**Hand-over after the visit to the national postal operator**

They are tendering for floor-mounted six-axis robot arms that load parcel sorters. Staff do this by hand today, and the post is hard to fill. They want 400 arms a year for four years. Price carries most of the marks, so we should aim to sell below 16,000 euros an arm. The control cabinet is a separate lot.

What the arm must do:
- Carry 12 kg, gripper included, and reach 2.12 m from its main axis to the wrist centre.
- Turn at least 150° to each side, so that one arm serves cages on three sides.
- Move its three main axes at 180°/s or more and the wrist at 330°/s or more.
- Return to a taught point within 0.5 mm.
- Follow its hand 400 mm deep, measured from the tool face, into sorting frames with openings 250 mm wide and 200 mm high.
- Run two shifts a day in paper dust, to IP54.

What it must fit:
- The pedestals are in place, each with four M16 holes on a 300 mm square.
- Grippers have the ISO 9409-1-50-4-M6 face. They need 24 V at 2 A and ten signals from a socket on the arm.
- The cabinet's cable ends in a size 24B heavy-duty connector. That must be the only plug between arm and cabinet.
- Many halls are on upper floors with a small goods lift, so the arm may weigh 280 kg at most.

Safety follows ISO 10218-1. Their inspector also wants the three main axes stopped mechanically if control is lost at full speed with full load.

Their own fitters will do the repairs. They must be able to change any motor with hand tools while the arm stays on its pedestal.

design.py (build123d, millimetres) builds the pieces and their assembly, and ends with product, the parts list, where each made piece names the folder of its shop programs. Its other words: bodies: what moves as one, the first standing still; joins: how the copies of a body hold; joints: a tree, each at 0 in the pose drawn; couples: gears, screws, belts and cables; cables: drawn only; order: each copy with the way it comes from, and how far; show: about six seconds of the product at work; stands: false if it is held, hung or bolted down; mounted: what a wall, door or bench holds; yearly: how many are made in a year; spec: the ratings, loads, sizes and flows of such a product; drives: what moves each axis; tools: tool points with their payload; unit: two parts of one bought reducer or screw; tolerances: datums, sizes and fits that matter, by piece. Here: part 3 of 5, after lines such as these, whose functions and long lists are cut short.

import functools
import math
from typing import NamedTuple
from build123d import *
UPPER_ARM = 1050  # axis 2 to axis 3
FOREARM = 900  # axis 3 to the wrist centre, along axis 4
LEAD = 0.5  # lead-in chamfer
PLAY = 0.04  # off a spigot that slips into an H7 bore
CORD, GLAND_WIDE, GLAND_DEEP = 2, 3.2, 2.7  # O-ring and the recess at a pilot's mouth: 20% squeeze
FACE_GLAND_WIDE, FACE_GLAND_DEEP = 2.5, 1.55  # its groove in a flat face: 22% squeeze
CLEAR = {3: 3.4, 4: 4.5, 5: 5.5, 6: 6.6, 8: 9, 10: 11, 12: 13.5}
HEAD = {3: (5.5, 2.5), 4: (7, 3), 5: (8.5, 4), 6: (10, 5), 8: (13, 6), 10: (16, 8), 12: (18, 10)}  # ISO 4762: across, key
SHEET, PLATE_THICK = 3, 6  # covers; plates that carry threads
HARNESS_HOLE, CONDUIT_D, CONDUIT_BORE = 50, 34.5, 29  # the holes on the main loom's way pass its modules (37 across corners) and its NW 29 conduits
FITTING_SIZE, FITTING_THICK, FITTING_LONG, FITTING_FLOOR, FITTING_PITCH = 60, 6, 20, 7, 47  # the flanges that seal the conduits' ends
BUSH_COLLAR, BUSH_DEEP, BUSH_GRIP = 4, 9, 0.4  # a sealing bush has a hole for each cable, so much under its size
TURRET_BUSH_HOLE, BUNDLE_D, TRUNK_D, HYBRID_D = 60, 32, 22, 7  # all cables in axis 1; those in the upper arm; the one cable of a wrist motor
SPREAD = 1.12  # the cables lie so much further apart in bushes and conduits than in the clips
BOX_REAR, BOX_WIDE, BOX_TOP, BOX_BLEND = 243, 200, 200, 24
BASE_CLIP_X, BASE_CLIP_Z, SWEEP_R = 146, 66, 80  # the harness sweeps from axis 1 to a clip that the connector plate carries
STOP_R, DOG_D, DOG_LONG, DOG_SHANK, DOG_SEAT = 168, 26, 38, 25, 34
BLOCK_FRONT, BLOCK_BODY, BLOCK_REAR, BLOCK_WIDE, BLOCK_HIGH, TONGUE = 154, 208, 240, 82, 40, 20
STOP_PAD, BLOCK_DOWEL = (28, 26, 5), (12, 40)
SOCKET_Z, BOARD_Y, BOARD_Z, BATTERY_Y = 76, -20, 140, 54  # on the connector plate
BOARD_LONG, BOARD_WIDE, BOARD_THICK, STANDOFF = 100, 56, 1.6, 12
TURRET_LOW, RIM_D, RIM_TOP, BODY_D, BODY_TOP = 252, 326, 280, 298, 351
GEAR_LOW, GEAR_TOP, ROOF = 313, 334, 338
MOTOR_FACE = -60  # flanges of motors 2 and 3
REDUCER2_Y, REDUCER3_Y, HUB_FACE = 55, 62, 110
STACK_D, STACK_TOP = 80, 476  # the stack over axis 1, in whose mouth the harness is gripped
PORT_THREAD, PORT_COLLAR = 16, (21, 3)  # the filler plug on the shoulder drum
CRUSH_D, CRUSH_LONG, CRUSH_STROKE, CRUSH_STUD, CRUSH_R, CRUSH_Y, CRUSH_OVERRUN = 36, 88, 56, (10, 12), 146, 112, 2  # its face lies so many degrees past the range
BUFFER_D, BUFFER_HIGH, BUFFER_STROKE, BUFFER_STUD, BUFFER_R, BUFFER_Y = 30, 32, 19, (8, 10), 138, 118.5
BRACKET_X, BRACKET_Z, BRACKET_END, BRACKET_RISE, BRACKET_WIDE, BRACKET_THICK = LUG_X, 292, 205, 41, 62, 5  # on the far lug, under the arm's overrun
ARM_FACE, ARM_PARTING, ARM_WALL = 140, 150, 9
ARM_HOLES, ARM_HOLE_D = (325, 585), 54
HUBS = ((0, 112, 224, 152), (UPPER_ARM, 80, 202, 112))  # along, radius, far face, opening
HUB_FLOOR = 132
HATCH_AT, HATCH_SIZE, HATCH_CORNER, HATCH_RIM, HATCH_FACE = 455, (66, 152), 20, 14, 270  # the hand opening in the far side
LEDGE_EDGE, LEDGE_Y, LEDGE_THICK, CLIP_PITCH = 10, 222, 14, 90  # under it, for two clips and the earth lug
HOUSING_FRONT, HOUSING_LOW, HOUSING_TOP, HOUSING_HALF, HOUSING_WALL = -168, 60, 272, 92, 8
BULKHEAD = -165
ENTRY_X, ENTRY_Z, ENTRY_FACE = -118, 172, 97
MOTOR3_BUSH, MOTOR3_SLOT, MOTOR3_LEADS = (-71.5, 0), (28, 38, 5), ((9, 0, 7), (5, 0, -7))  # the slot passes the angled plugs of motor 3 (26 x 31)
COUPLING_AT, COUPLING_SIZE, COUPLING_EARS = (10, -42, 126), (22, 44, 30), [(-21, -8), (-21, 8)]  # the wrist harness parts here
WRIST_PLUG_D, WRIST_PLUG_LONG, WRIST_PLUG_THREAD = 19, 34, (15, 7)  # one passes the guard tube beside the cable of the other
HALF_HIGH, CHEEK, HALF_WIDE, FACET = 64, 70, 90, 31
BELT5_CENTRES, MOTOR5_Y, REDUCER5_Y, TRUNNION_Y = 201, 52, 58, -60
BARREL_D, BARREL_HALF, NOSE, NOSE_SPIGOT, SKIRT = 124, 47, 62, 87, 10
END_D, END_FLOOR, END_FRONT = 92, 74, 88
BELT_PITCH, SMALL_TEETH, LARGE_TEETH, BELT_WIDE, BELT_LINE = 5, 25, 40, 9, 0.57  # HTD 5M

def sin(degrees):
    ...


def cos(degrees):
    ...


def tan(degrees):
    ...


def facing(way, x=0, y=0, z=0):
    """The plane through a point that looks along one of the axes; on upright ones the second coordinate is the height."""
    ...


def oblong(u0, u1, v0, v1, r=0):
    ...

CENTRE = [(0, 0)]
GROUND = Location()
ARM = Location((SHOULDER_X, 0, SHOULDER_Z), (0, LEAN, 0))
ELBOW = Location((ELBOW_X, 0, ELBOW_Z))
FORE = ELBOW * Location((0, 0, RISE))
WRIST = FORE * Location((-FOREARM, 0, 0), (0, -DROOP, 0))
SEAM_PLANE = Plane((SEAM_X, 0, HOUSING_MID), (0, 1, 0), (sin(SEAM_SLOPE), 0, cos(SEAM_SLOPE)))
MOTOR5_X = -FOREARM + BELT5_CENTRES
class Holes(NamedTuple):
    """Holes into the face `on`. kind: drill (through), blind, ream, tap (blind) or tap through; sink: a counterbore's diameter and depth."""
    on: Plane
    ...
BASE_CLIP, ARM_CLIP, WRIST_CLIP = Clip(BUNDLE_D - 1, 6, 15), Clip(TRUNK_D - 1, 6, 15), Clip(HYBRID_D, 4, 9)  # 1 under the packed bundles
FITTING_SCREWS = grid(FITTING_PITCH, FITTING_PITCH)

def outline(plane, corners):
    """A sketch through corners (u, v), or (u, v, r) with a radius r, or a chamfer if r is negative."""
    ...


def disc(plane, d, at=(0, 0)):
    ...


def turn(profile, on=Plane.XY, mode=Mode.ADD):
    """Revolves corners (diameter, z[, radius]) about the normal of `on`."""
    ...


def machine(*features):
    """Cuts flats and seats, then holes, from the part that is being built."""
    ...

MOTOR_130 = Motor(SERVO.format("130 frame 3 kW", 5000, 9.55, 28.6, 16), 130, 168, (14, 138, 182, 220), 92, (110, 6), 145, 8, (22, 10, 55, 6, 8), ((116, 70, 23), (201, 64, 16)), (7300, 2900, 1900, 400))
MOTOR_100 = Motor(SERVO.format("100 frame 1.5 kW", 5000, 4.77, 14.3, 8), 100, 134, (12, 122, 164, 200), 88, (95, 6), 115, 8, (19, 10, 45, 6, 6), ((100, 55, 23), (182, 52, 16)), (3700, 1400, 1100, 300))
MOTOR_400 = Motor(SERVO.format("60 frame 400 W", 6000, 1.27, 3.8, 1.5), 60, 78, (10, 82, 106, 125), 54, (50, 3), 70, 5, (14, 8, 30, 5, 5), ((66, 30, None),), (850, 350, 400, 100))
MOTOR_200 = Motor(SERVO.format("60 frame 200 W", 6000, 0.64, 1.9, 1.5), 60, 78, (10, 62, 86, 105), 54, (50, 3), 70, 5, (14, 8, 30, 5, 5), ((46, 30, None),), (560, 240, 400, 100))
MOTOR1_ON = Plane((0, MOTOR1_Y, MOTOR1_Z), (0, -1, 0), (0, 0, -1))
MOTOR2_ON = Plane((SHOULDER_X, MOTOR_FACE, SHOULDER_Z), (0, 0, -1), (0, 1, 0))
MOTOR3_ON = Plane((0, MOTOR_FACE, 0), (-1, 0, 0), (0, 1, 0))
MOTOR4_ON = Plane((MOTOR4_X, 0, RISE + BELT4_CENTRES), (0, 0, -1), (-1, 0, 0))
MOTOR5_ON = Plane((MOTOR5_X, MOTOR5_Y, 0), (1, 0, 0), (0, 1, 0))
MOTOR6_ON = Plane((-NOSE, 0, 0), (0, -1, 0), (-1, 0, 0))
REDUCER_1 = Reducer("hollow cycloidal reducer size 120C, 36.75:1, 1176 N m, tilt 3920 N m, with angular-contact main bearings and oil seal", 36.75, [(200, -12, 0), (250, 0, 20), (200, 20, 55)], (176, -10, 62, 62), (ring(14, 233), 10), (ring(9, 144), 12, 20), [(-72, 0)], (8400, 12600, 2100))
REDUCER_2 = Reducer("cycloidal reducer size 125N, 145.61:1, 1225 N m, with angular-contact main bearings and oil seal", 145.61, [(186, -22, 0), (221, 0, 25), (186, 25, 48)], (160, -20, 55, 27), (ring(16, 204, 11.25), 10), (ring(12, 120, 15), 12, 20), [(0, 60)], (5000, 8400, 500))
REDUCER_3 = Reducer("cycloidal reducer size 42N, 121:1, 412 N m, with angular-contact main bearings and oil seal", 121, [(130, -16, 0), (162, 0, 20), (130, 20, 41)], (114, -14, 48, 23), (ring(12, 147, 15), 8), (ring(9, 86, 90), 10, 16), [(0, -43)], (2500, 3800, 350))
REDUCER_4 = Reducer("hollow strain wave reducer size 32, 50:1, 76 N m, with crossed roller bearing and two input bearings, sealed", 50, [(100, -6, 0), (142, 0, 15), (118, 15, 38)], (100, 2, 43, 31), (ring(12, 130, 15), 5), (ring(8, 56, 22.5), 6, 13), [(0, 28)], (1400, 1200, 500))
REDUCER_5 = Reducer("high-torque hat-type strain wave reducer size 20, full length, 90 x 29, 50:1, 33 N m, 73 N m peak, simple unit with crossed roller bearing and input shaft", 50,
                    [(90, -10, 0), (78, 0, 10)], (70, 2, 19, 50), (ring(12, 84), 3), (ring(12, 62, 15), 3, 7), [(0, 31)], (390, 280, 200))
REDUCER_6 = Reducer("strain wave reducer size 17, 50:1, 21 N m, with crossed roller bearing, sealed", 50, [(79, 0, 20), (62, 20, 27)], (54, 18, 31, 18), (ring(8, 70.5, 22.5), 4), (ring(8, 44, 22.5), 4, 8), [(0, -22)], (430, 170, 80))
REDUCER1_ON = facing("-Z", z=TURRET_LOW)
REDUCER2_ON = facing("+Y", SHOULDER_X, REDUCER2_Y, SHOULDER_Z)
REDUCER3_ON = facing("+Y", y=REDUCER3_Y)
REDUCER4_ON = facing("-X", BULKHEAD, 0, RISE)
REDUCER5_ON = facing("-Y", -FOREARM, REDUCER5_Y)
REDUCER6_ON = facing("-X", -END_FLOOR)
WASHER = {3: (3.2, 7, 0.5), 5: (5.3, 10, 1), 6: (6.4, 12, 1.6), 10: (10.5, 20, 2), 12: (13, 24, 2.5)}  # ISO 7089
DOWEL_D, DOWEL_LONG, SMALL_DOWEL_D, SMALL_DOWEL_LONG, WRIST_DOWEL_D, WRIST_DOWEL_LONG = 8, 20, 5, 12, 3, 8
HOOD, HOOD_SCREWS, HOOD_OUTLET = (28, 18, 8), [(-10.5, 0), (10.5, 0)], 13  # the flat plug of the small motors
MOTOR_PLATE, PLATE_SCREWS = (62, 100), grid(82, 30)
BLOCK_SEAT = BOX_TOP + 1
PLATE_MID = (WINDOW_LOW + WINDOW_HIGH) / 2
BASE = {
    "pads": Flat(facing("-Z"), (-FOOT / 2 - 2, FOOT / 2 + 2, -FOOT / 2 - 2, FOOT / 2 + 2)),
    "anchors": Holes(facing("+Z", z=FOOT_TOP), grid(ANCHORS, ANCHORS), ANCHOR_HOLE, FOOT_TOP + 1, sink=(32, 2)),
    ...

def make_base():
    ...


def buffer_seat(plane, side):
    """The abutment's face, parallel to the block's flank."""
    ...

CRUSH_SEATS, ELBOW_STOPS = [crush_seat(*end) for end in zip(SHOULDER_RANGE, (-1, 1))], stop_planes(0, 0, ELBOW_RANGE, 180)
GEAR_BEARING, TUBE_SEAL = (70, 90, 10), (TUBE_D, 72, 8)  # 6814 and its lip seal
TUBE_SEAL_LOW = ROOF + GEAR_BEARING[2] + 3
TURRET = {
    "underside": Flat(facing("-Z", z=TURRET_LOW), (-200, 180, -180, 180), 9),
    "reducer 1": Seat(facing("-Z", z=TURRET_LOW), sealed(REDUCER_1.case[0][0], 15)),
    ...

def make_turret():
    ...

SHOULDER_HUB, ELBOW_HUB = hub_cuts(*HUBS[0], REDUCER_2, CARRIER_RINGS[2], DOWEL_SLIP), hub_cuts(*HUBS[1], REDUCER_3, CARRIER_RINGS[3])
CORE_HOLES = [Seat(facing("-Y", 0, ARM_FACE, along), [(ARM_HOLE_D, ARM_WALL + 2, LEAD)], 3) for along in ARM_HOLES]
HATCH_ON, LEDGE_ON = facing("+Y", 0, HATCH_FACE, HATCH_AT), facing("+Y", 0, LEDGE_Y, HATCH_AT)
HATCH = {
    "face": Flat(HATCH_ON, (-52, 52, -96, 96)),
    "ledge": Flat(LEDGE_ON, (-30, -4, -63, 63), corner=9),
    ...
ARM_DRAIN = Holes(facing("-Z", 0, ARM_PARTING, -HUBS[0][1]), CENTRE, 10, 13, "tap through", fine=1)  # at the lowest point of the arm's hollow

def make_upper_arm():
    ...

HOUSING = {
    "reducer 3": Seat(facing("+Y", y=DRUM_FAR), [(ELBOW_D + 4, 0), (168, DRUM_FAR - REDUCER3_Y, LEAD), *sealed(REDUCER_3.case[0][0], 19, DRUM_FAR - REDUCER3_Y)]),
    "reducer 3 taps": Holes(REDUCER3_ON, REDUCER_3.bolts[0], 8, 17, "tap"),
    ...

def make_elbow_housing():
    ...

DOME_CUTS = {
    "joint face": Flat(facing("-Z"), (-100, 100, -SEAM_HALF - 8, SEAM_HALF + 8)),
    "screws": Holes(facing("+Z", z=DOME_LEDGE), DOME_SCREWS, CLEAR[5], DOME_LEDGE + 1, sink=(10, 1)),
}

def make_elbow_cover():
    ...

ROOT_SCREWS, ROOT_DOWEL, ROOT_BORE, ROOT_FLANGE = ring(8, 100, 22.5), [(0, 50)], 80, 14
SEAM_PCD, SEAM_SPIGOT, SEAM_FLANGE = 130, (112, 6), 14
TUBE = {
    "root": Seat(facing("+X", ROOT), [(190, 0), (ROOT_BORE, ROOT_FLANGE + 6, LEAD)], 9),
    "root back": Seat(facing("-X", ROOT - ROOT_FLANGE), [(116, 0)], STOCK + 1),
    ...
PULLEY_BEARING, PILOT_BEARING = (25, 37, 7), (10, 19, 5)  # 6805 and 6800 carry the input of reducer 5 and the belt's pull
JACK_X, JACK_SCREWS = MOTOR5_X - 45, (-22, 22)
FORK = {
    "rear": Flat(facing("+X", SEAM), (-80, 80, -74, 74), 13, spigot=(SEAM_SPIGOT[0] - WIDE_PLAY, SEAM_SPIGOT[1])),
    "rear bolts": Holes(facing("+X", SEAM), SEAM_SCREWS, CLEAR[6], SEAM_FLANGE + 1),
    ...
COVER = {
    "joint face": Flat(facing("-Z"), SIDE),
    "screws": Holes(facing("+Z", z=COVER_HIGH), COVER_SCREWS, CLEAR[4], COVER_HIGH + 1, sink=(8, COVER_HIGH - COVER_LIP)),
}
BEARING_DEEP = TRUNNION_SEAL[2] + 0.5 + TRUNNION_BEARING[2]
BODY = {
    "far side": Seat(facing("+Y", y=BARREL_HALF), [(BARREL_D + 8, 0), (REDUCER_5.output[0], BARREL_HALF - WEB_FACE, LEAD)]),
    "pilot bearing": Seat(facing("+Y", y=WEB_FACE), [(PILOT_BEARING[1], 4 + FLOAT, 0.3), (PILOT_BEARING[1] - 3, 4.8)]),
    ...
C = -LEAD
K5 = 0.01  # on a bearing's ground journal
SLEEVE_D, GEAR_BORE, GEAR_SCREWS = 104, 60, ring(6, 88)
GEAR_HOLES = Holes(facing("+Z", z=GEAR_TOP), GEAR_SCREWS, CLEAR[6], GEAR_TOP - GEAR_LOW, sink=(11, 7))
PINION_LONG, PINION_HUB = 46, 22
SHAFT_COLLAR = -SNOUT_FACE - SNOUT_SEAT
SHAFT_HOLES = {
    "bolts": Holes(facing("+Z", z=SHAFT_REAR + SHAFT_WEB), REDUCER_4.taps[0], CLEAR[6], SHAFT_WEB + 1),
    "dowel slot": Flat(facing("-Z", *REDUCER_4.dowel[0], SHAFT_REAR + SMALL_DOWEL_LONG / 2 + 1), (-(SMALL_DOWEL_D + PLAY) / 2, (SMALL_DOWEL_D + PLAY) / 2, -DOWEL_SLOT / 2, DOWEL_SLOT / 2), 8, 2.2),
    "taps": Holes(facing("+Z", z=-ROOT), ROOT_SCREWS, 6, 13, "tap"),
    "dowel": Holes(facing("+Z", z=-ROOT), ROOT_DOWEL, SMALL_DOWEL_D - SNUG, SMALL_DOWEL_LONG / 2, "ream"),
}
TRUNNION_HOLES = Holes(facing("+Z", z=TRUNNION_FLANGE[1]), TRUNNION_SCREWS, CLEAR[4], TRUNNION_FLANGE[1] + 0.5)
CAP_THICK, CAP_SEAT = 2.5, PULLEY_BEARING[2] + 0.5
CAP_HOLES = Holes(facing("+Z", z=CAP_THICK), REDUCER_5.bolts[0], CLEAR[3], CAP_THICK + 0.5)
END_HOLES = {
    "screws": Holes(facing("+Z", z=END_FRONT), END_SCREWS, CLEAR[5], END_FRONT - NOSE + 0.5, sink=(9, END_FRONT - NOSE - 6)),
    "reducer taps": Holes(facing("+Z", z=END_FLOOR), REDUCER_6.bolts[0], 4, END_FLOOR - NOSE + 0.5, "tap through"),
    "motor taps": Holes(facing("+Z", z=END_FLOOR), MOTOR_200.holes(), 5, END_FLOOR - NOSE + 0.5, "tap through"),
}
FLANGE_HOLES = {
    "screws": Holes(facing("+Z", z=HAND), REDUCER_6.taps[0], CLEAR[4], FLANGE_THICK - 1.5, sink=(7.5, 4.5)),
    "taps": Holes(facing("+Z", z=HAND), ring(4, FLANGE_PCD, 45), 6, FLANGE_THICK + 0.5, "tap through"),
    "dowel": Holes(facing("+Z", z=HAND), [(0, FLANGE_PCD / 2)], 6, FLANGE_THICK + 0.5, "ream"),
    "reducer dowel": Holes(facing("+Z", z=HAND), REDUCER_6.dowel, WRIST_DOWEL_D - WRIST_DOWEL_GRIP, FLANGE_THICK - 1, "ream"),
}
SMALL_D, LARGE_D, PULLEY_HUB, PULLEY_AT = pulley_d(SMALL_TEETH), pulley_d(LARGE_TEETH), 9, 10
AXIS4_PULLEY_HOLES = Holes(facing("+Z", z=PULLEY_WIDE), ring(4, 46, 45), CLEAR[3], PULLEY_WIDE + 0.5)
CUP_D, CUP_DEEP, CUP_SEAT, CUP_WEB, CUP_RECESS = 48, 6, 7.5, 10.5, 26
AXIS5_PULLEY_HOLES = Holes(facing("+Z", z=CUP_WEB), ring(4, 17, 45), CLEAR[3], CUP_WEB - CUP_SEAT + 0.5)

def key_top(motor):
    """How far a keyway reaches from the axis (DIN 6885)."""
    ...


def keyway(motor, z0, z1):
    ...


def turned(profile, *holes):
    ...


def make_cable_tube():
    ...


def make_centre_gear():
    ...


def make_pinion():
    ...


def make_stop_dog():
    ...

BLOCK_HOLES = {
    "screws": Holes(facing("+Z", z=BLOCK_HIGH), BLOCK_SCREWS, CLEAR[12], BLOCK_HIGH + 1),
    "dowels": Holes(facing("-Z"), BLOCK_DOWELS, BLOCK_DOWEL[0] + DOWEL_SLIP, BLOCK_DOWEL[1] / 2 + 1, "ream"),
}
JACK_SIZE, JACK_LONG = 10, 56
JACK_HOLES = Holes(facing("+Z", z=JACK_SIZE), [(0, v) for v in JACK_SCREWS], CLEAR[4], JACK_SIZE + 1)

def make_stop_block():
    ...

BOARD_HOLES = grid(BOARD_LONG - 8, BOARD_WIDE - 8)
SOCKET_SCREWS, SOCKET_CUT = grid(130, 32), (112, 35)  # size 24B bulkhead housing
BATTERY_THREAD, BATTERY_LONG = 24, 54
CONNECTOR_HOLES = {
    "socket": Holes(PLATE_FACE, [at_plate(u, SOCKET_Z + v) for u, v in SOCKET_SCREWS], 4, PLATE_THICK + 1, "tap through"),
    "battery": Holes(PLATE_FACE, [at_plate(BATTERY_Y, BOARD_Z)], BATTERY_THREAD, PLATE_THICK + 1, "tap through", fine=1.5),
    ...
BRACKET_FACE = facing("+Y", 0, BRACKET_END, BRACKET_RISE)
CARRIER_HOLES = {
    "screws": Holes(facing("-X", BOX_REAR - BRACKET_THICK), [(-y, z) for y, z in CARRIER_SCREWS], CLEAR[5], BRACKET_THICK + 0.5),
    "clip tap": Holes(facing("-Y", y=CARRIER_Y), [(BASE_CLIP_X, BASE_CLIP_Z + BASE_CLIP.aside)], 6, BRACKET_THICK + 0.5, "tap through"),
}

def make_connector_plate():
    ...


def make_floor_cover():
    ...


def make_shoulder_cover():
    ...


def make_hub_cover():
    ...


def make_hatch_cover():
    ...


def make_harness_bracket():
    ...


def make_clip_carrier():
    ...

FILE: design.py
def make_encoder_board():
    with BuildPart() as board:
        with BuildSketch():
            Rectangle(BOARD_LONG, BOARD_WIDE)
            with Locations(BOARD_HOLES):
                Circle(1.6, mode=Mode.SUBTRACT)
        extrude(amount=BOARD_THICK)
    return board.part


# ================================================================ bought motors
def motor_section(m, z):
    """The ribbed square of a motor's frame, with its corners relieved for the screws."""
    half, relief = m.size / 2, HEAD[m.bolt][0] / 2 + 1.5
    with BuildSketch(facing("+Z", z=z)) as section:
        Rectangle(m.size, m.size)
        with PolarLocations(m.pcd / 2 + (half - relief) * math.sqrt(2), 4, 45):
            RectangleRounded(m.size, m.size, relief, 45, mode=Mode.SUBTRACT)
        if m.size > 60:
            with PolarLocations(half, 4):
                with Locations((0, 0.2 * m.size), (0, -0.2 * m.size)):
                    Circle(3, mode=Mode.SUBTRACT)
    return section.sketch


def socket(m, k):
    """A connector's boss, where it stands proud, and its threaded socket."""
    _, high, thread = m.sockets[k]
    if high != m.size / 2:
        extrude(outline(m.socket(k), oblong(-thread / 2 - 7, thread / 2 + 7, -thread / 2 - 7, thread / 2 + 7, 4)), high - m.size / 3, dir=(-1, 0, 0))
    extrude(disc(m.socket(k), thread), 6, dir=(-1, 0, 0), mode=Mode.SUBTRACT)


def contacts(plane, mode, grow=0):
    """The contact block of a flat plug, keyed by one cut corner."""
    u, v = 6 + grow, 7 + grow
    extrude(outline(plane, [(-u, -v), (u, -v), (u, v, -3), (-u, v)]), 4 + grow, dir=-plane.z_dir, mode=mode)


def hood_taps(m):
    return Holes(m.socket(0), HOOD_SCREWS, 3, 5, "tap")


def make_stator(m):
    flange, end = m.ends[:2]
    with BuildPart() as stator:
        with BuildSketch():
            Rectangle(m.size, m.size)
            Circle(m.diagonal / 2, mode=Mode.INTERSECT)
            with Locations(m.holes()):
                Circle(CLEAR[m.bolt] / 2, mode=Mode.SUBTRACT)
        extrude(amount=-flange)
        extrude(motor_section(m, -end), end - flange, dir=(0, 0, 1))
        turn([(0, 0), (m.pilot[0] - PLAY, 0), (m.pilot[0] - PLAY, m.pilot[1], C), (0, m.pilot[1])])
        if m.flat:
            contacts(m.socket(0), Mode.SUBTRACT, 0.1)
            machine(hood_taps(m))
        else:
            socket(m, 0)
        journal, core = m.shaft[0] + 4.1, m.size / 2 + 1
        turn([(0, 7), (journal, 7), (journal, -flange - 4), (core, -flange - 4), (core, 6 - end), (journal, 6 - end), (journal, -end), (0, -end)], mode=Mode.SUBTRACT)
    return stator.part


def make_rotor(m):
    d, shoulder, long, key, thread = m.shaft
    flange, end, brake, _ = m.ends
    with BuildPart() as rotor:
        turn([(0, long), (d - 0.02, long, C), (d - 0.02, shoulder), (d + 4, shoulder), (d + 4, -flange - 4.1), (m.size / 2, -flange - 4.1), (m.size / 2, 6.1 - end), (d + 4, 6.1 - end), (d + 4, -end + 1),
              (d - 2, -end + 1), (d - 2, -brake - 8), (0, -brake - 8)])
        extrude(outline(facing("+Z", z=shoulder + 3), oblong(d / 2 - 2, key_top(m) - 0.3, 0.01 - key / 2, key / 2 - 0.01)), long - shoulder - 5)
        machine(end_tap(m))
    return rotor.part


def end_tap(m):
    return Holes(facing("+Z", z=m.shaft[2]), CENTRE, m.shaft[4], 3 * m.shaft[4], "tap")


def make_brake(m):
    _, start, end, _ = m.ends
    with BuildPart() as brake:
        extrude(motor_section(m, -end), end - start, dir=(0, 0, 1))
        turn([(0, -start), (m.diagonal, -start), (m.diagonal, 6 - end), (m.size - 4, -end), (0, -end)], mode=Mode.INTERSECT)
        extrude(disc(Plane.XY, m.shaft[0] - 1.8), -end, mode=Mode.SUBTRACT)
    return brake.part


def make_encoder(m):
    _, _, start, end = m.ends
    with BuildPart() as encoder:
        turn([(0, -start - 9), (m.shaft[0] - 1.8, -start - 9), (m.shaft[0] - 1.8, -start), (m.cap + 2, -start), (m.cap, -end, 4), (0, -end)])
        if not m.flat:
            socket(m, 1)
    return encoder.part


def make_plug(thread):
    """A keyed circular plug, angled toward +x."""
    with BuildPart() as plug:
        high = PLUG_HIGH[thread]
        turn([(0, -5), (thread, -5, C), (thread, 0), (thread + 3, 0), (thread + 3, high, 2), (0, high)])
        extrude(disc(facing("+X", z=high / 2 + 1), thread * 0.7), thread + 3)
    return plug.part


def make_flat_plug(turn_by=0):
    """Its metal hood is screwed to the motor and clamps the cable, which leaves toward +y. It is sold with the contact block either way round."""
    long, wide, high = HOOD
    with BuildPart() as plug:
        extrude(outline(Plane.XY, oblong(-long / 2, long / 2, -wide / 2, wide / 2, 4)), high)
        extrude(outline(facing("-Y"), [(-7, high), (7, high), (7, HOOD_OUTLET + 5, 3), (-7, HOOD_OUTLET + 5, 3)]), wide / 2)
        contacts(Plane.XY.rotated((0, 0, turn_by)), Mode.ADD)
        machine(HOOD_HOLES)
    return plug.part


HOOD_HOLES = Holes(facing("+Z", z=HOOD[2]), HOOD_SCREWS, CLEAR[3], HOOD[2])
PLUG_HIGH, LUG_LONG = {23: 26, 16: 20}, 16


# ================================================================ bought reducers
INPUT_STEM = {2: 30, 3: 18}  # where the input gear's screw bears
INPUTS = {  # outside, rear first: (diameter, from, to); then the bore
    1: ([(SLEEVE_D - PLAY, TURRET_LOW - GEAR_LOW - 3, -52), (80, -52, 20)], GEAR_BORE),
    2: ([(40, MOTOR_FACE - REDUCER2_Y + 10, -50), (26, -50, INPUT_STEM[2])], CLEAR[8]),
    3: ([(36, MOTOR_FACE - REDUCER3_Y + 10, -66), (22, -66, INPUT_STEM[3])], CLEAR[6]),
    4: ([(56, -23, 26)], 36),
    5: ([(PULLEY_BEARING[0] + K5, -20.5, -10.5), (29, -10.5, 8), (48, 8, 16), (12.5, 16, 18), (PILOT_BEARING[0] + K5, 18, 23)], 0),
    6: ([(30, NOSE - END_FLOOR + 8, 17.6), (17, 17.6, 22)], CLEAR[5]),
}

REDUCERS = {1: REDUCER_1, 2: REDUCER_2, 3: REDUCER_3, 4: REDUCER_4, 5: REDUCER_5, 6: REDUCER_6}
KEYED = {2: (MOTOR_130, 46), 3: (MOTOR_100, 36), 6: (MOTOR_200, 22.5)}
INPUT_TAPS = {1: Holes(facing("-Z", z=INPUTS[1][0][0][1]), GEAR_SCREWS, 6, 12, "tap through"), 4: Holes(facing("-Z", z=-23), AXIS4_PULLEY_HOLES.at, 3, 9, "tap"), 5: Holes(facing("-Z", z=INPUTS[5][0][0][1]), AXIS5_PULLEY_HOLES.at, 3, 9, "tap")}


def stack(steps, bore=0, grow=0):
    return [(bore, steps[0][1] - grow), *[corner for d, z0, z1 in steps for corner in ((d + 2 * grow, z0 - grow * (z0 == steps[0][1])), (d + 2 * grow, z1 + grow * (z1 == steps[-1][2])))], (bore, steps[-1][2] + grow)]


def flange_of(r):
    return max(r.case)


def output_taps(r):
    return Holes(facing("+Z", z=r.output[2]), r.taps[0], r.taps[1], r.taps[2], "tap")


def output_dowel(axis):
    d, long = (DOWEL_D, DOWEL_LONG) if axis < 4 else (SMALL_DOWEL_D, SMALL_DOWEL_LONG) if axis == 4 else (WRIST_DOWEL_D, WRIST_DOWEL_LONG)
    return Holes(facing("+Z", z=REDUCERS[axis].output[2]), REDUCERS[axis].dowel, d, long / 2, "ream")


def race(r, grow=0):
    """The output with the collar that its main bearing holds."""
    d, z0, z1, _ = r.output
    middle = (max(z0, 0) + r.case[-1][2]) / 2
    for steps in ([(d - PLAY, z0, z1)], [(d + 5, middle - 2, middle + 2)]):
        turn(stack(steps, grow=grow), mode=Mode.SUBTRACT if grow else Mode.ADD)


def input_room(axis):
    for step in INPUTS[axis][0]:
        turn(stack([step], grow=0.1), mode=Mode.SUBTRACT)


def make_reducer_case(axis):
    r = REDUCERS[axis]
    with BuildPart() as case:
        turn(stack([(d - PLAY, z0, z1) for d, z0, z1 in r.case]))
        chamfer(case.faces().sort_by(Axis.Z)[0 if axis != 5 else -1].edges(), LEAD)
        race(r, 0.1)
        if r.output[1] - r.case[0][1] <= 2:
            extrude(disc(Plane.XY, r.output[0]), r.case[0][1], mode=Mode.SUBTRACT)
        input_room(axis)
        _, z0, z1 = flange_of(r)
        machine(Holes(facing("+Z", z=z1), r.bolts[0], CLEAR[r.bolts[1]], z1 - z0))
    return case.part


def make_reducer_output(axis):
    r = REDUCERS[axis]
    with BuildPart() as output:
        race(r)
        chamfer(output.faces().sort_by(Axis.Z)[-1].edges(), LEAD)
        if r.output[3]:
            extrude(disc(Plane.XY, r.output[3]), 100, both=True, mode=Mode.SUBTRACT)
        input_room(axis)
        machine(output_taps(r), output_dowel(axis))
    return output.part


def make_reducer_input(axis):
    steps, bore = INPUTS[axis]
    with BuildPart() as shaft:
        turn(stack(steps, bore))
        if axis in KEYED:
            motor, deep = KEYED[axis]
            extrude(disc(facing("+Z", z=steps[0][1]), motor.shaft[0]), deep, mode=Mode.SUBTRACT)
            keyway(motor, steps[0][1], steps[0][1] + deep - 1.5)
        else:
            machine(INPUT_TAPS[axis])
    return shaft.part


# ================================================================ other bought parts
def hex_socket(key, z, deep):
    with BuildSketch(facing("+Z", z=z)) as hexagon:
        RegularPolygon(key / 2, 6, major_radius=False)
    extrude(hexagon.sketch, deep, dir=(0, 0, -1), mode=Mode.SUBTRACT)


@functools.cache
def make_screw(d, long):
    across, key = HEAD[d]
    with BuildPart() as screw:
        turn([(0, -long), (d, -long, -0.1 * d), (d, 0), (across, 0), (across, d, -0.09 * d), (0, d)])
        hex_socket(key, d, 0.55 * d)
    return screw.part


def make_nut(d, flats, high):
    with BuildPart() as nut:
        with BuildSketch():
            RegularPolygon(flats / 2, 6, major_radius=False)
            Circle(d / 2, mode=Mode.SUBTRACT)
        extrude(amount=high)
    return nut.part


def make_grub(d, long, key):
    with BuildPart() as grub:
        turn([(0, -long), (d, -long, C), (d, 0), (0, 0)])
        hex_socket(key, 0, 0.4 * long)
    return grub.part


def make_ring(bore, outside, wide):
    return turned([(outside, 0), (outside, wide), (bore, wide), (bore, 0)])


def make_dowel(d, long):
    return turned([(0, 0), (d, 0, C), (d, long, C), (0, long)])


def make_bearing_ring(bearing, inner):
    bore, outside, wide = bearing
    parting = bore + 0.55 * (outside - bore)
    race = [(parting, 0), (parting, wide / 3), (parting + 2, wide / 2), (parting, 2 * wide / 3), (parting, wide)]
    return turned([*race, (bore, wide, -0.6), (bore, 0, -0.6)] if inner else [(outside, 0, -0.6), (outside, wide, -0.6), *[(d + 0.1, z) for d, z in race[::-1]]])


def make_lip_seal(seal):
    """Its rubber shell is 0.3 over the bore (ISO 6194)."""
    shaft, outside, wide = seal
    lip, shell = shaft + min(5, (outside - shaft) / 3), outside - 4
    return turned([(outside + 0.3, 0, C), (outside + 0.3, wide, C), (shaft + 1.5, wide), (shaft - 0.4, 2), (shaft + 2, 0.5), (lip, 0.5), (lip, wide - 2), (shell, wide - 2), (shell, 0)])


def make_o_ring(pilot):
    with BuildPart() as o_ring:
        Torus(pilot / 2 + GLAND_WIDE / 4, CORD / 2)
    return o_ring.part


def cable_holes(cables):
    for d, x, y in cables:
        extrude(disc(Plane.XY, d - BUSH_GRIP, (x, y)), BUSH_DEEP + 1, both=True, mode=Mode.SUBTRACT)


def make_bush(hole, bore=0, cables=(), bead=1.6):
    """Its bead springs out behind a sheet and is squeezed in a bore. One that guides has a smooth bore; one that grips and seals has a hole for each cable. Its slits aren't drawn"""
    inside = [(bore, BUSH_COLLAR, 1), (bore, -BUSH_DEEP, 0.5)] if bore else [(0, BUSH_COLLAR), (0, -BUSH_DEEP)]
    with BuildPart() as bush:
        turn([(hole - 1, -BUSH_DEEP), (hole + bead, -6.5), (hole + bead, -5.5), (hole + bead - 0.4, -5), (hole + bead - 0.4, 0), (hole + 5, 0), (hole + 5, BUSH_COLLAR, 1), *inside])
        cable_holes(cables)
    return bush.part


def make_slot_bush():
    """A collar, a body that the slot squeezes by a tenth, and a lip that springs out behind the wall."""
    wide, long, corner = MOTOR3_SLOT
    behind = -HOUSING_WALL - 0.2
    with BuildPart() as bush:
        for level, grow, high, taper in ((3, 2, 3, 0), (0, 1.3, -behind, 0), (behind, 1.9, 3, 35)):
            extrude(outline(facing("-Z", z=level), oblong(-wide / 2 - grow, wide / 2 + grow, -long / 2 - grow, long / 2 + grow, corner + grow)), high, taper=taper)
        cable_holes(MOTOR3_LEADS)
    return bush.part


FITTING_HOLES = Holes(facing("+Z", z=FITTING_THICK), FITTING_SCREWS, CLEAR[4], FITTING_THICK)


def make_conduit_fitting():
    """It closes round the conduit's end, which turns in its lip seal, and squeezes the collar of the bush under it by 15%."""
    half, recess, floor = FITTING_SIZE / 2, HARNESS_HOLE + 7, BUSH_COLLAR - 0.6
    with BuildPart() as fitting:
        extrude(outline(Plane.XY, oblong(-half, half, -half, half, 6)), FITTING_THICK)
        turn([(0, 0), (CONDUIT_D + 12, 0), (CONDUIT_D + 12, FITTING_LONG, 2), (0, FITTING_LONG)])
        turn([(0, 0), (recess, 0), (recess, floor), (CONDUIT_BORE, floor), (CONDUIT_BORE, FITTING_FLOOR), (CONDUIT_D, FITTING_FLOOR), (CONDUIT_D, FITTING_LONG), (0, FITTING_LONG)], mode=Mode.SUBTRACT)
        machine(FITTING_HOLES)
    return fitting.part


def make_filler_plug():
    across, high = PORT_COLLAR
    with BuildPart() as plug:
        turn([(0, -12), (PORT_THREAD, -12, -1), (PORT_THREAD, 0), (across, 0), (across, high, C), (0, high)])
        hex_socket(8, high, 7)
    return plug.part


def make_core_cap():
    d = ARM_HOLE_D + 0.6
    return turned([(0, -14), (d - 1, -14), (d + 1.6, -11), (d, -ARM_WALL - 1), (d, 0), (d + 2, 0), (d + 2, 1), (d - 3, 1), (d - 3, -12.5), (0, -12.5)])


def make_earth_lug():
    with BuildPart() as lug:
        extrude(outline(Plane.XY, oblong(-LUG_LONG, 0, -2.5, 2.5)), 1)
        extrude(disc(Plane.XY, 10), 1)
        extrude(disc(facing("+X", -LUG_LONG, 0, -1.6), 5), 7)
        extrude(disc(Plane.XY, 5.3), 1, mode=Mode.SUBTRACT)
    return lug.part


def make_buffer():
    d, long = BUFFER_STUD
    with BuildPart() as buffer:
        turn([(0, -long), (d, -long, C), (d, 0), (BUFFER_D, 0), (BUFFER_D, BUFFER_HIGH, 2), (0, BUFFER_HIGH)])
        for side in (-1, 1):  # spanner flats
            extrude(outline(Plane.XY, oblong(*sorted((side * 13.5, side * 17)), -12, 12)), 4, mode=Mode.SUBTRACT)
    return buffer.part


def make_crush_buffer():
    """An aluminium tube between a steel foot and a polyurethane cap; it folds at an even force."""
    d, long = CRUSH_STUD
    with BuildPart() as buffer:
        turn([(0, -long), (d, -long, C), (d, 0), (CRUSH_D, 0), (CRUSH_D, CRUSH_LONG, 5), (0, CRUSH_LONG)])
        for side in (-1, 1):  # spanner flats
            extrude(outline(Plane.XY, oblong(*sorted((side * 16, side * 20)), -12, 12)), 6, mode=Mode.SUBTRACT)
    return buffer.part


def make_stop_pad():
    long, high, thick = STOP_PAD
    with BuildPart() as pad:
        extrude(outline(Plane.XY, oblong(-long / 2, long / 2, -high / 2, high / 2, 2)), thick)
    return pad.part


def make_belt(centres):
    """It lies round the large pulley at the origin and the small one on +x."""
    with BuildPart() as belt:
        for back, mode in ((1.6, Mode.ADD), (0, Mode.SUBTRACT)):
            large, small = LARGE_D / 2 + back, SMALL_D / 2 + back
            a = math.degrees(math.acos((large - small) / centres))
            with BuildSketch() as loop:
                with BuildLine():
                    ends = [[(x + r * cos(a), side * r * sin(a)) for side in (1, -1)] for x, r in ((0, large), (centres, small))]
                    ThreePointArc(ends[0][0], (-large, 0), ends[0][1])
                    ThreePointArc(ends[1][0], (centres + small, 0), ends[1][1])
                    for pair in zip(*ends):
                        Line(*pair)
                make_face()
            extrude(amount=BELT_WIDE, mode=mode)
    return belt.part


INSERT_DEEP = 20


def make_robot_socket():
    with BuildPart() as housing:
        extrude(outline(Plane.XY, oblong(-70, 70, -21.5, 21.5, 4)), 5)
        extrude(outline(Plane.XY, oblong(-59, 59, -21.5, 21.5, 5)), 29)
        extrude(outline(facing("+Z", z=29), oblong(-54, 54, -16.5, 16.5, 2)), -12, mode=Mode.SUBTRACT)
        extrude(outline(Plane.XY, oblong(-55, 55, -17, 17, 2)), -INSERT_DEEP)
        for side in (-1, 1):  # locking lever
            extrude(outline(facing("+X", side * 59), [(-8, 14, 3), (26, 14, 3), (26, 30, 8), (-6, 55, 4), (-18, 55, 4), (-18, 44, 4)]), 2, dir=(side, 0, 0))
        extrude(disc(facing("+X", 0, -12, 49), 10), 59, both=True)
        machine(Holes(facing("+Z", z=5), SOCKET_SCREWS, CLEAR[4], 5))
    return housing.part


def make_user_socket():
    with BuildPart() as outlet:
        turn([(0, -26), (25, -26, C), (25, 0), (40, 0), (40, 3, 1), (34, 3), (34, 8, 1), (27, 8), (27, 1), (16, 1), (16, 6, 1), (0, 6)])
    return outlet.part


def make_battery():
    """The holder screws into the connector plate; the cell comes out under its cap, from outside and with the 5 V on."""
    with BuildPart() as holder:
        turn([(0, -BATTERY_LONG), (20, -BATTERY_LONG, 2), (20, -9), (BATTERY_THREAD, -9, C), (BATTERY_THREAD, 0), (32, 0), (32, 3), (25, 3), (25, 4), (28, 4), (28, 14, 2), (0, 14)])
        extrude(outline(facing("+Z", z=12), oblong(-9, 9, -1, 1)), 2, mode=Mode.SUBTRACT)
    return holder.part


COUPLING_FACE, COUPLING_HOLES = -10, Holes(facing("+Z", z=3), COUPLING_EARS, CLEAR[4], 3)
COUPLING_PORTS = Holes(facing("-Z", z=COUPLING_FACE), [(0, side * COUPLING_SIZE[1] / 4) for side in (-1, 1)], WRIST_PLUG_THREAD[0], WRIST_PLUG_THREAD[1] + 2, "tap through", fine=1)


def make_wrist_socket():
    wide, high, long = COUPLING_SIZE
    with BuildPart() as twin:
        extrude(outline(facing("+Z", z=COUPLING_FACE), oblong(-wide / 2, wide / 2, -high / 2, high / 2, 4)), long)
        extrude(outline(Plane.XY, oblong(-27, 0, -14, 14, 3)), 3)
        machine(COUPLING_HOLES, COUPLING_PORTS)
    return twin.part


def make_wrist_plug():
    d, long = WRIST_PLUG_THREAD
    return turned([(0, -long), (d, -long, C), (d, 0), (WRIST_PLUG_D, 0), (WRIST_PLUG_D, WRIST_PLUG_LONG - 8), (HYBRID_D + 5, WRIST_PLUG_LONG), (0, WRIST_PLUG_LONG)])


def make_clip(c):
    loop = (-c.aside, c.high)
    with BuildPart() as clip:
        extrude(outline(Plane.XY, [(-c.wide / 2, -c.aside), (c.wide / 2, -c.aside), (c.wide / 2, c.screw + 1, 3), (-c.wide / 2, c.screw + 1, 3)]), c.tab)
        extrude(disc(facing("+X"), 2 * c.high - 0.2, loop), c.wide / 2, both=True)
        extrude(disc(facing("+X"), c.bore, loop), c.wide, both=True, mode=Mode.SUBTRACT)
        machine(Holes(facing("+Z", z=c.tab), CENTRE, CLEAR[c.screw], c.tab))
    return clip.part


# ================================================================ where the copies stand
def on(link, plane, up=0):
    return link * plane.offset(up).location


def heads(link, holes, up=0):
    """The places of screws whose heads bear in these holes' counterbores, or `up` over their mouths."""
    return [link * place for place in holes.places(holes.sink[1] if holes.sink else -up)]


def over(places, up):
    return [place * Location((0, 0, up)) for place in places]


def case_screws(link, plane, r):
    return heads(link, Holes(plane.offset(flange_of(r)[2]), r.bolts[0], 0, 0))


def motor_screws(link, plane, m):
    return [on(link, plane, -m.ends[0]) * Location((u, v, 0), (180, 0, 0)) for u, v in m.holes()]


def plug_at(link, plane, m, k, turn_by=0):
    return on(link, plane) * m.socket(k).location * Location((0, 0, 0), (0, 0, turn_by))


MOTOR1, MOTOR2, MOTOR3 = on(GROUND, MOTOR1_ON), on(GROUND, MOTOR2_ON), on(ELBOW, MOTOR3_ON)
MOTOR4, MOTOR5, MOTOR6 = on(ELBOW, MOTOR4_ON), on(FORE, MOTOR5_ON), on(WRIST, MOTOR6_ON)
along_z = lambda z: Location((0, 0, z))
PLATE = facing("+X", BOX_REAR, 0, PLATE_MID).location
BOARD = facing("-X", BOX_REAR + PLATE_THICK - STANDOFF, BOARD_Y, BOARD_Z).location
SOCKET = facing("+X", BOX_REAR + PLATE_THICK, 0, SOCKET_Z).location
BATTERY = facing("+X", BOX_REAR + PLATE_THICK, BATTERY_Y, BOARD_Z).location
EARTH_SEATS = [*[place * Rot(180, 0, turn_by) for place, turn_by in zip(heads(PLATE, CONNECTOR_HOLES["earth"], -PLATE_THICK), (180, -90))],
               heads(GROUND, BASE["earth tap"])[0] * Rot(0, 0, 90), heads(ARM, HATCH["earth"])[0] * Rot(0, 0, 90)]  # on bare metal
EARTH_LUGS = [seat * along_z(1) * Rot(180, 0, 0) for seat in EARTH_SEATS]
COUPLING = on(ELBOW, HOUSING["coupling taps"].on)
BLOCK = along_z(BLOCK_SEAT)
DOG_AT = facing("-Z", -STOP_R, 0, TURRET_LOW).location
HUB_COVERS = [on(ARM, facing("+Y", 0, far, along)) for along, _, far, _ in HUBS]
BRACKET = Location((BRACKET_X, 0, BRACKET_Z))
FITTINGS = [on(BRACKET, BRACKET_FACE), *over(HUB_COVERS, PLATE_THICK), on(ELBOW, HOUSING["entry"].on)]
DOME_AT = on(ELBOW, SEAM_PLANE)
SHAFT = on(FORE, facing("-X"))
SIDE_COVERS = [FORE * Plane((0, side * CHEEK, 0), (1, 0, 0), (0, side, 0)).location for side in (-1, 1)]
PULLEY4 = on(FORE, facing("+X", BULKHEAD - INPUTS[4][0][0][1]))
PULLEY5 = on(FORE, facing("+Y", -FOREARM, REDUCER5_Y - INPUTS[5][0][0][1] - CUP_SEAT))
CAP_AT = on(FORE, facing("+Y", -FOREARM, REDUCER5_Y - REDUCER_5.case[0][1]))
OUTPUT5 = on(WRIST, facing("-Y", y=REDUCER5_Y))
BELT_AT = PULLEY_AT + PULLEY_HUB + 2  # from the motor's face
JACK = FORE * facing("+Y", JACK_X, MOTOR5_Y).location
JACK_TIP = MOTOR5_X - MOTOR_PLATE[0] / 2
JACK_LINE = FORE * facing("-X", JACK_TIP, MOTOR5_Y + JACK_SIZE / 2).location
CLIP = heads(FORE, FORK["clip tap"])[0] * Rot(0, 0, 180)
BASE_CLIP_AT = heads(GROUND, CARRIER_HOLES["clip tap"])[0]
ARM_CLIPS = [place * Rot(0, 0, 90) for place in heads(ARM, HATCH["clips"])]
WRIST_PLUGS = heads(COUPLING, COUPLING_PORTS)
FLAT_PLUGS = [plug_at(ELBOW, MOTOR4_ON, MOTOR_400, 0), plug_at(FORE, MOTOR5_ON, MOTOR_200, 0), plug_at(WRIST, MOTOR6_ON, MOTOR_200, 0, 180)]
TRUNNION_AT = on(FORE, FORK["trunnion"].on)
HAND_LINE = on(WRIST, facing("-X"))
CARRIER_BOLTS = [Holes(facing("+Y", 0, HUB_FLOOR, hub[0]), *r.taps) for hub, r in zip(HUBS, (REDUCER_2, REDUCER_3))]  # on washers, which spare the aluminium
ROOT_WASHERS, SEAM_WASHERS = heads(FORE, Holes(TUBE["root back"].on, ROOT_SCREWS, 6, 0)), heads(FORE, TUBE["seam taps"], SEAM_FLANGE)
WRIST_WASHERS = heads(WRIST, BODY["washer seats"])  # 130 MPa under each; the joint slips at 200 N m

SCREWS = {  # body, thread, length, places; class 12.9, all but the covers' and the earth screws set with thread locker
    "reducer 1 carrier": ("base", 12, 40, heads(GROUND, BASE["deck bolts"])),
    "floor cover": ("base", 5, 10, heads(GROUND, BASE["floor taps"], SHEET)),
    "stop block": ("base", 12, 60, heads(BLOCK, BLOCK_HOLES["screws"])),
    "connector plate": ("base", 5, 16, heads(GROUND, BASE["rear taps"], PLATE_THICK)),
    "robot socket": ("base", 4, 10, heads(SOCKET, Holes(facing("+Z", z=5), SOCKET_SCREWS, 4, 0))),
    "board": ("base", 3, 6, heads(BOARD, Holes(facing("+Z", z=BOARD_THICK), BOARD_HOLES, 3, 0))),
    "earth": ("base", 5, 8, over(EARTH_SEATS[:2], 2)),
    "base earth": ("base", 5, 10, over(EARTH_SEATS[2:3], 2)),
    "clip carrier": ("base", 5, 10, heads(GROUND, CARRIER_HOLES["screws"])),
    "base clip": ("base", 6, 12, over([BASE_CLIP_AT], BASE_CLIP.tab)),
    "reducer 1 case": ("turret", 10, 35, case_screws(GROUND, REDUCER1_ON, REDUCER_1)),
    "centre gear": ("gear 1", 6, 20, heads(GROUND, GEAR_HOLES)),
    "pinion": ("rotor 1", 8, 20, [MOTOR1 * along_z(MOTOR_130.shaft[1] + PINION_LONG + 3)]),
    "motor 1": ("turret", 8, 30, motor_screws(GROUND, MOTOR1_ON, MOTOR_130)),
    "bracket": ("turret", 6, 12, heads(GROUND, TURRET["bracket taps"], BRACKET_THICK)),
    "reducer 2 case": ("turret", 10, 40, case_screws(GROUND, REDUCER2_ON, REDUCER_2)),
    "motor 2": ("turret", 8, 30, motor_screws(GROUND, MOTOR2_ON, MOTOR_130)),
    "input 2": ("rotor 2", 8, 110, [on(GROUND, REDUCER2_ON, INPUT_STEM[2])]),
    "reducer 2 carrier": ("upper arm", 12, 40, heads(ARM, CARRIER_BOLTS[0], WASHER[12][2])),
    "reducer 3 carrier": ("upper arm", 10, 35, heads(ARM, CARRIER_BOLTS[1], WASHER[10][2])),
    "hub covers": ("upper arm", 5, 16, heads(ARM, SHOULDER_HUB["cover taps"], PLATE_THICK) + heads(ARM, ELBOW_HUB["cover taps"], PLATE_THICK)),
    "hatch cover": ("upper arm", 5, 10, heads(ARM, HATCH["cover taps"], SHEET)),
    "arm earth": ("upper arm", 5, 10, over(EARTH_SEATS[3:], 2)),
    "arm clips": ("upper arm", 6, 12, over(ARM_CLIPS, ARM_CLIP.tab)),
    "reducer 3 case": ("elbow", 8, 35, case_screws(ELBOW, REDUCER3_ON, REDUCER_3)),
    "motor 3": ("elbow", 8, 30, motor_screws(ELBOW, MOTOR3_ON, MOTOR_100)),
    "input 3": ("rotor 3", 6, 110, [on(ELBOW, REDUCER3_ON, INPUT_STEM[3])]),
    "reducer 4 case": ("elbow", 5, 25, case_screws(ELBOW, REDUCER4_ON, REDUCER_4)),
    "pulley 4": ("input 4", 3, 20, heads(PULLEY4, AXIS4_PULLEY_HOLES)),
    "motor 4": ("elbow", 5, 16, motor_screws(ELBOW, MOTOR4_ON, MOTOR_400)),
    "plate 4": ("elbow", 5, 16, heads(ELBOW, HOUSING["post taps"], PLATE_THICK + 1)),
    "elbow cover": ("elbow", 5, 16, heads(DOME_AT, DOME_CUTS["screws"])),
    "wrist socket": ("elbow", 4, 10, heads(COUPLING, COUPLING_HOLES)),
    "shaft": ("forearm", 6, 25, heads(SHAFT, SHAFT_HOLES["bolts"])),
    "root": ("forearm", 6, 25, over(ROOT_WASHERS, WASHER[6][2])),
    "seam": ("forearm", 6, 25, over(SEAM_WASHERS, WASHER[6][2])),
    "top": ("forearm", 6, 6, heads(FORE, FORK["top taps"])),
    "reducer 5 case": ("forearm", 3, 20, heads(CAP_AT, CAP_HOLES)),
    "pulley 5": ("input 5", 3, 10, heads(PULLEY5, AXIS5_PULLEY_HOLES)),
    "motor 5": ("forearm", 5, 16, motor_screws(FORE, MOTOR5_ON, MOTOR_200)),
    "plate 5": ("forearm", 5, 16, heads(FORE, FORK["ledge taps"], PLATE_THICK + 1)),
    "jack block": ("forearm", 4, 16, heads(JACK, JACK_HOLES)),
    "clip": ("forearm", 4, 10, over([CLIP], WRIST_CLIP.tab)),
    "near cover": ("forearm", 4, 10, heads(SIDE_COVERS[0], COVER["screws"])),
    "far cover": ("forearm", 4, 10, heads(SIDE_COVERS[1], COVER["screws"])),
    "reducer 5 output": ("wrist", 3, 10, over(WRIST_WASHERS, WASHER[3][2])),
    "trunnion": ("forearm", 4, 12, heads(TRUNNION_AT, TRUNNION_HOLES)),
    "motor 6": ("wrist", 5, 20, motor_screws(WRIST, MOTOR6_ON, MOTOR_200)),
    "wrist end": ("wrist", 5, 16, heads(HAND_LINE, END_HOLES["screws"])),
    "reducer 6 case": ("wrist", 4, 30, case_screws(WRIST, REDUCER6_ON, REDUCER_6)),
    "input 6": ("rotor 6", 5, 16, [on(WRIST, REDUCER6_ON, INPUTS[6][0][-1][2])]),
    "tool flange": ("flange", 4, 12, heads(HAND_LINE, FLANGE_HOLES["screws"])),
    **{f"fitting {k}": (body, 4, 12, heads(place, FITTING_HOLES)) for k, (body, place) in enumerate(zip(("turret", "upper arm", "upper arm", "elbow"), FITTINGS), 1)},
    **{f"plug {axis}": (body, 3, 12, heads(place, HOOD_HOLES)) for axis, body, place in zip((4, 5, 6), ("elbow", "forearm", "wrist"), FLAT_PLUGS)},
}
SCREW_SIZES = sorted({(d, long) for _, d, long, _ in SCREWS.values()})


def screws_of(d, long):
    return [(group, place) for group, (_, *size, places) in SCREWS.items() if size == [d, long] for place in places]


def screws(d, long):
    return [place * make_screw(d, long) for _, place in screws_of(d, long)]


def screw_names(group):
    _, d, long, _ = SCREWS[group]
    return [f"Screw M{d}x{long}-{k + 1}" for k, (its, _) in enumerate(screws_of(d, long)) if its == group]


def copies(piece, places):
    return [place * piece for place in places]


def in_gland(link, face):
    return on(link, face, -GLAND_DEEP / 2)


def in_groove(link, gland):
    return on(link, gland.on, -FACE_GLAND_DEEP / 2)


CRUSH_BUFFERS, BUFFERS = [on(GROUND, seat) for seat in CRUSH_SEATS], [on(ELBOW, buffer_seat(*stop)) for stop in ELBOW_STOPS]
STOP_PADS = [on(BLOCK, facing(way, STOP_R + 1, 0, BLOCK_HIGH - 1 - STOP_PAD[1] / 2), TONGUE / 2) for way in ("-Y", "+Y")]
# Grease goes in on the motor's side of each cycloidal reducer, through it, and out on the carrier's side: under the base's deck, and in the upper arm's hubs.
GREASE_PLUGS = [*heads(GROUND, TURRET["gear plugs"], -4), *heads(GROUND, TURRET["dish plug"]), *heads(ELBOW, HOUSING["plugs"]), *heads(GROUND, TURRET["pinion plug"]),
                *heads(GROUND, BASE["grease outlet"], -1), *heads(ARM, SHOULDER_HUB["grease outlet"]), *heads(ARM, ELBOW_HUB["grease outlet"])]
FILLER_PLUG, DRAIN_PLUG = heads(GROUND, TURRET["drum plug"]), heads(ARM, ARM_DRAIN, -1)

ZERO_PINS = [*heads(GROUND, BASE["zero pin"], -7.5), *heads(GROUND, TURRET["zero pin"], -6)]
WRIST_DOWELS = [*heads(OUTPUT5, output_dowel(5), -WRIST_DOWEL_LONG / 2), *heads(on(WRIST, REDUCER6_ON), output_dowel(6), -WRIST_DOWEL_LONG / 2)]
DOWELS = [*heads(GROUND, BASE["dowel"], -DOWEL_LONG / 2), *heads(ARM, SHOULDER_HUB["dowel"], -DOWEL_LONG / 2), *heads(ARM, ELBOW_HUB["dowel"], -DOWEL_LONG / 2)]
SMALL_DOWELS = [*heads(SHAFT, SHAFT_HOLES["dowel"], -SMALL_DOWEL_LONG / 2), *heads(FORE, TUBE["seam dowel"], -SMALL_DOWEL_LONG / 2), *heads(on(ELBOW, REDUCER4_ON), output_dowel(4), -SMALL_DOWEL_LONG / 2)]
WASHERS = [*heads(ELBOW, HOUSING["post taps"], PLATE_THICK), *heads(FORE, FORK["ledge taps"], PLATE_THICK)]
POWER_PLUGS = [plug_at(GROUND, MOTOR1_ON, MOTOR_130, 0, -90), plug_at(GROUND, MOTOR2_ON, MOTOR_130, 0), plug_at(ELBOW, MOTOR3_ON, MOTOR_100, 0)]
ENCODER_PLUGS = [plug_at(GROUND, MOTOR1_ON, MOTOR_130, 1, -90), plug_at(GROUND, MOTOR2_ON, MOTOR_130, 1, 50), plug_at(ELBOW, MOTOR3_ON, MOTOR_100, 1, 40)]
GEAR_BEARING_AT, SNOUT_BEARING_AT = along_z(ROOF), SHAFT * along_z(SHAFT_COLLAR)
TRUNNION_BEARING_AT = on(WRIST, BODY["near side"].on, -BEARING_DEEP)
PULLEY_BEARING_AT, PILOT_BEARING_AT = CAP_AT * along_z(CAP_SEAT - PULLEY_BEARING[2]), on(FORE, REDUCER5_ON, INPUTS[5][0][-1][1])
PULLEYS = [MOTOR4 * along_z(PULLEY_AT), MOTOR5 * along_z(PULLEY_AT)]


# ================================================================ the harness's way
def laid(corners, bend, beside=(0, 0, 0)):
    """Points and headings of a cable bent round corners (body, point[, a radius of its own]); it hangs free at those without a body. `beside`: its place in a packed bundle."""
    points, offset = [Vector(corner[1]) for corner in corners], Vector(beside)
    headings = [(b - a).normalized() for a, b in zip(points, points[1:])]
    aside = lambda body: offset * (1 if body in ("base", "upper arm") else SPREAD)
    stations = [(corners[0][0], points[0] + aside(corners[0][0]), headings[0])]
    for (body, _, *own), point, before, after in zip(corners[1:], points[1:], headings, headings[1:]):
        angle = before.get_angle(after)
        lead = (own[0] if own else bend) * tan(angle / 2)
        start = point - before * lead + aside(body)
        if (start - stations[-1][1]).length > 0.2 or not stations[-1][0]:
            stations.append((body, start, before))
        if angle > 1:
            offset = offset.rotate(Axis((0, 0, 0), before.cross(after)), angle)
            stations.append((body, point + after * lead + aside(body), after))
    stations.append((corners[-1][0], points[-1] + aside(corners[-1][0]), headings[-1]))
    return [station for station in stations if station[0]]


def within(body, link, *points):
    return [(body, (link * Location(point[:3])).position, *point[3:]) for point in points]


def in_ring(d, angle):
    return d, (TRUNK_D - d) / 2 * sin(angle), (TRUNK_D - d) / 2 * cos(angle)


# Diameter and place of each cable: eight lie round that of motor 3, with the upper arm's earth wire; in axis 1 the four of motors 1 and 2 lie beside this trunk.
TRUNK_CABLES = [(9, 0, 0), *[in_ring(d, 8 + 43 * k) for k, d in enumerate((6.5, 5) * 4)], in_ring(3, 337)]
TURRET_CABLES = [(10, 5, -9.8), (10, -5, -9.8), (5, 12.8, -4.3), (5, -12.8, -4.3)]
TRUNK_BEND, TRUNK_Y, TRUNK_Z, BUSH_TOP = BRACKET_X / 2, (BUNDLE_D - TRUNK_D) / 2, BRACKET_Z + BRACKET_RISE, STACK_TOP + BUSH_COLLAR
CONDUIT_BEND, IN_CLIP = 104, LEDGE_Y + ARM_CLIP.high
SHOULDER_LOOP_Y, ELBOW_LOOP_Y = (far + PLATE_THICK + FITTING_LONG + CONDUIT_BEND for _, _, far, _ in HUBS)
BASE_SWEEP = [*within("turret", GROUND, (0, 0, BUSH_TOP)), *within("base", GROUND, (0, 0, BASE_CLIP_Z), (BASE_CLIP_X + BASE_CLIP.wide / 2 + 1, 0, BASE_CLIP_Z))]
SHOULDER_LOOP = [
    *within("turret", FITTINGS[0], (0, 0, FITTING_FLOOR)), *within("turret", GROUND, (BRACKET_X, SHOULDER_LOOP_Y, TRUNK_Z, CONDUIT_BEND)),
    *within(None, ARM, (0, SHOULDER_LOOP_Y, 0, CONDUIT_BEND)), *within("upper arm", FITTINGS[1], (0, 0, FITTING_LONG), (0, 0, FITTING_FLOOR)),
]
ELBOW_LOOP = [
    *within("upper arm", FITTINGS[2], (0, 0, FITTING_FLOOR), (0, 0, FITTING_LONG)), *within(None, ELBOW, (0, ELBOW_LOOP_Y, 0, CONDUIT_BEND)),
    *within("elbow", ELBOW, (ENTRY_X, ELBOW_LOOP_Y, ENTRY_Z, CONDUIT_BEND)), *within("elbow", FITTINGS[3], (0, 0, FITTING_FLOOR)),
]
ARCH = [(x, TRUNK_Y * SPREAD, z) for x, z in ((0, BUSH_TOP), (0, BUSH_TOP + TRUNK_BEND), (BRACKET_X, BUSH_TOP + TRUNK_BEND), (BRACKET_X, 410))]
TO_ARM_CLIP = [
    *within("turret", GROUND, *ARCH, (BRACKET_X, 118, 372), (BRACKET_X, 158, TRUNK_Z)), *SHOULDER_LOOP,
    *within("upper arm", ARM, (0, 168, 0, 55), (0, 180, 150, 150), (0, IN_CLIP, HATCH_AT - 85, 150), (0, IN_CLIP, HATCH_AT - (CLIP_PITCH - ARM_CLIP.wide) / 2)),
]
TRUNK = [
    *TO_ARM_CLIP, *within("upper arm", ARM, (0, IN_CLIP, HATCH_AT + 85, 150), (0, 168, UPPER_ARM - 150, 150), (0, 163, UPPER_ARM)),
    *ELBOW_LOOP, *within("elbow", FITTINGS[3], (0, 0, -BUSH_DEEP - 1)),
]


def in_bush(place, cables):
    """Where these cables of the trunk pass a bush, in its own plane."""
    nearest = lambda x, y: min((point for _, point, _ in laid(TRUNK, TRUNK_BEND, (x, y, 0))), key=lambda point: (point - place.position).length)
    return [(d, *tuple((place.inverse() * Location(nearest(x, y))).position)[:2]) for d, x, y in cables]


TURRET_BUSH = along_z(STACK_TOP)
TURRET_BUSH_CABLES = in_bush(TURRET_BUSH, TRUNK_CABLES) + [(d, x * SPREAD, y * SPREAD) for d, x, y in TURRET_CABLES]

if __name__ == "__main__":
    assembly = Compound(children=[
        GROUND * make_base(),  # Base-1
        GROUND * make_cable_tube(),  # Cable tube-1
        on(GROUND, BASE["floor taps"].on) * make_floor_cover(),  # Floor cover-1
        BLOCK * make_stop_block(),  # Stop block-1
        *copies(make_stop_pad(), STOP_PADS),  # Stop pad
        *copies(make_dowel(*BLOCK_DOWEL), heads(GROUND, BASE["block dowels"], -BLOCK_DOWEL[1] / 2)),  # Dowel 12
        PLATE * make_connector_plate(),  # Connector plate-1
        SOCKET * make_robot_socket(),  # Robot socket-1
        BOARD * make_encoder_board(),  # Encoder board-1
        *copies(make_ring(3, 4.2, STANDOFF), [place * Rot(180, 0, 0) for place in heads(PLATE, CONNECTOR_HOLES["standoffs"])]),  # Standoff
        BATTERY * make_battery(),  # Backup battery-1
        *copies(make_earth_lug(), EARTH_LUGS),  # Earth lug
        GROUND * make_clip_carrier(),  # Clip carrier-1
        BASE_CLIP_AT * make_clip(BASE_CLIP),  # Base clip-1
        GROUND * make_turret(),  # Turret-1
        DOG_AT * make_stop_dog(),  # Stop dog-1
        on(GROUND, REDUCER1_ON) * make_reducer_case(1),  # Reducer 1 case-1
        on(GROUND, REDUCER1_ON) * make_reducer_output(1),  # Reducer 1 carrier-1
        on(GROUND, REDUCER1_ON) * make_reducer_input(1),  # Reducer 1 input-1
        GROUND * make_centre_gear(),  # Centre gear-1
        GEAR_BEARING_AT * make_bearing_ring(GEAR_BEARING, True),  # Gear bearing inner-1
        GEAR_BEARING_AT * make_bearing_ring(GEAR_BEARING, False),  # Gear bearing outer-1
        along_z(TUBE_SEAL_LOW) * make_lip_seal(TUBE_SEAL),  # Tube seal-1
        MOTOR1 * along_z(MOTOR_130.shaft[1]) * make_pinion(),  # Pinion-1
        MOTOR1 * along_z(MOTOR_130.shaft[1] + PINION_LONG) * make_ring(8.4, 30, 3),  # End washer-1
        *copies(make_stator(MOTOR_130), (MOTOR1, MOTOR2)),  # Motor 3 kW stator
        *copies(make_rotor(MOTOR_130), (MOTOR1, MOTOR2)),  # Motor 3 kW rotor
        *copies(make_brake(MOTOR_130), (MOTOR1, MOTOR2)),  # Motor 3 kW brake
        *copies(make_encoder(MOTOR_130), (MOTOR1, MOTOR2)),  # Motor 3 kW encoder
        BRACKET * make_harness_bracket(),  # Harness bracket-1
        on(GROUND, REDUCER2_ON) * make_reducer_case(2),  # Reducer 2 case-1
        on(ARM, facing("+Y", y=REDUCER2_Y)) * make_reducer_output(2),  # Reducer 2 carrier-1
        MOTOR2 * along_z(REDUCER2_Y - MOTOR_FACE) * make_reducer_input(2),  # Reducer 2 input-1
        ARM * make_upper_arm(),  # Upper arm-1
        *copies(make_core_cap(), [on(ARM, hole.on) for hole in CORE_HOLES]),  # Core hole cap
        HUB_COVERS[0] * make_shoulder_cover(),  # Shoulder cover-1
        HUB_COVERS[1] * make_hub_cover(),  # Hub cover-1
        on(ARM, HATCH_ON) * make_hatch_cover(),  # Hatch cover-1
        *copies(make_clip(ARM_CLIP), ARM_CLIPS),  # Arm clip
        ELBOW * make_elbow_housing(),  # Elbow housing-1
        DOME_AT * make_elbow_cover(),  # Elbow cover-1
        on(ELBOW, REDUCER3_ON) * make_reducer_case(3),  # Reducer 3 case-1
        on(ARM, facing("+Y", 0, REDUCER3_Y, UPPER_ARM)) * make_reducer_output(3),  # Reducer 3 carrier-1
        MOTOR3 * along_z(REDUCER3_Y - MOTOR_FACE) * make_reducer_input(3),  # Reducer 3 input-1
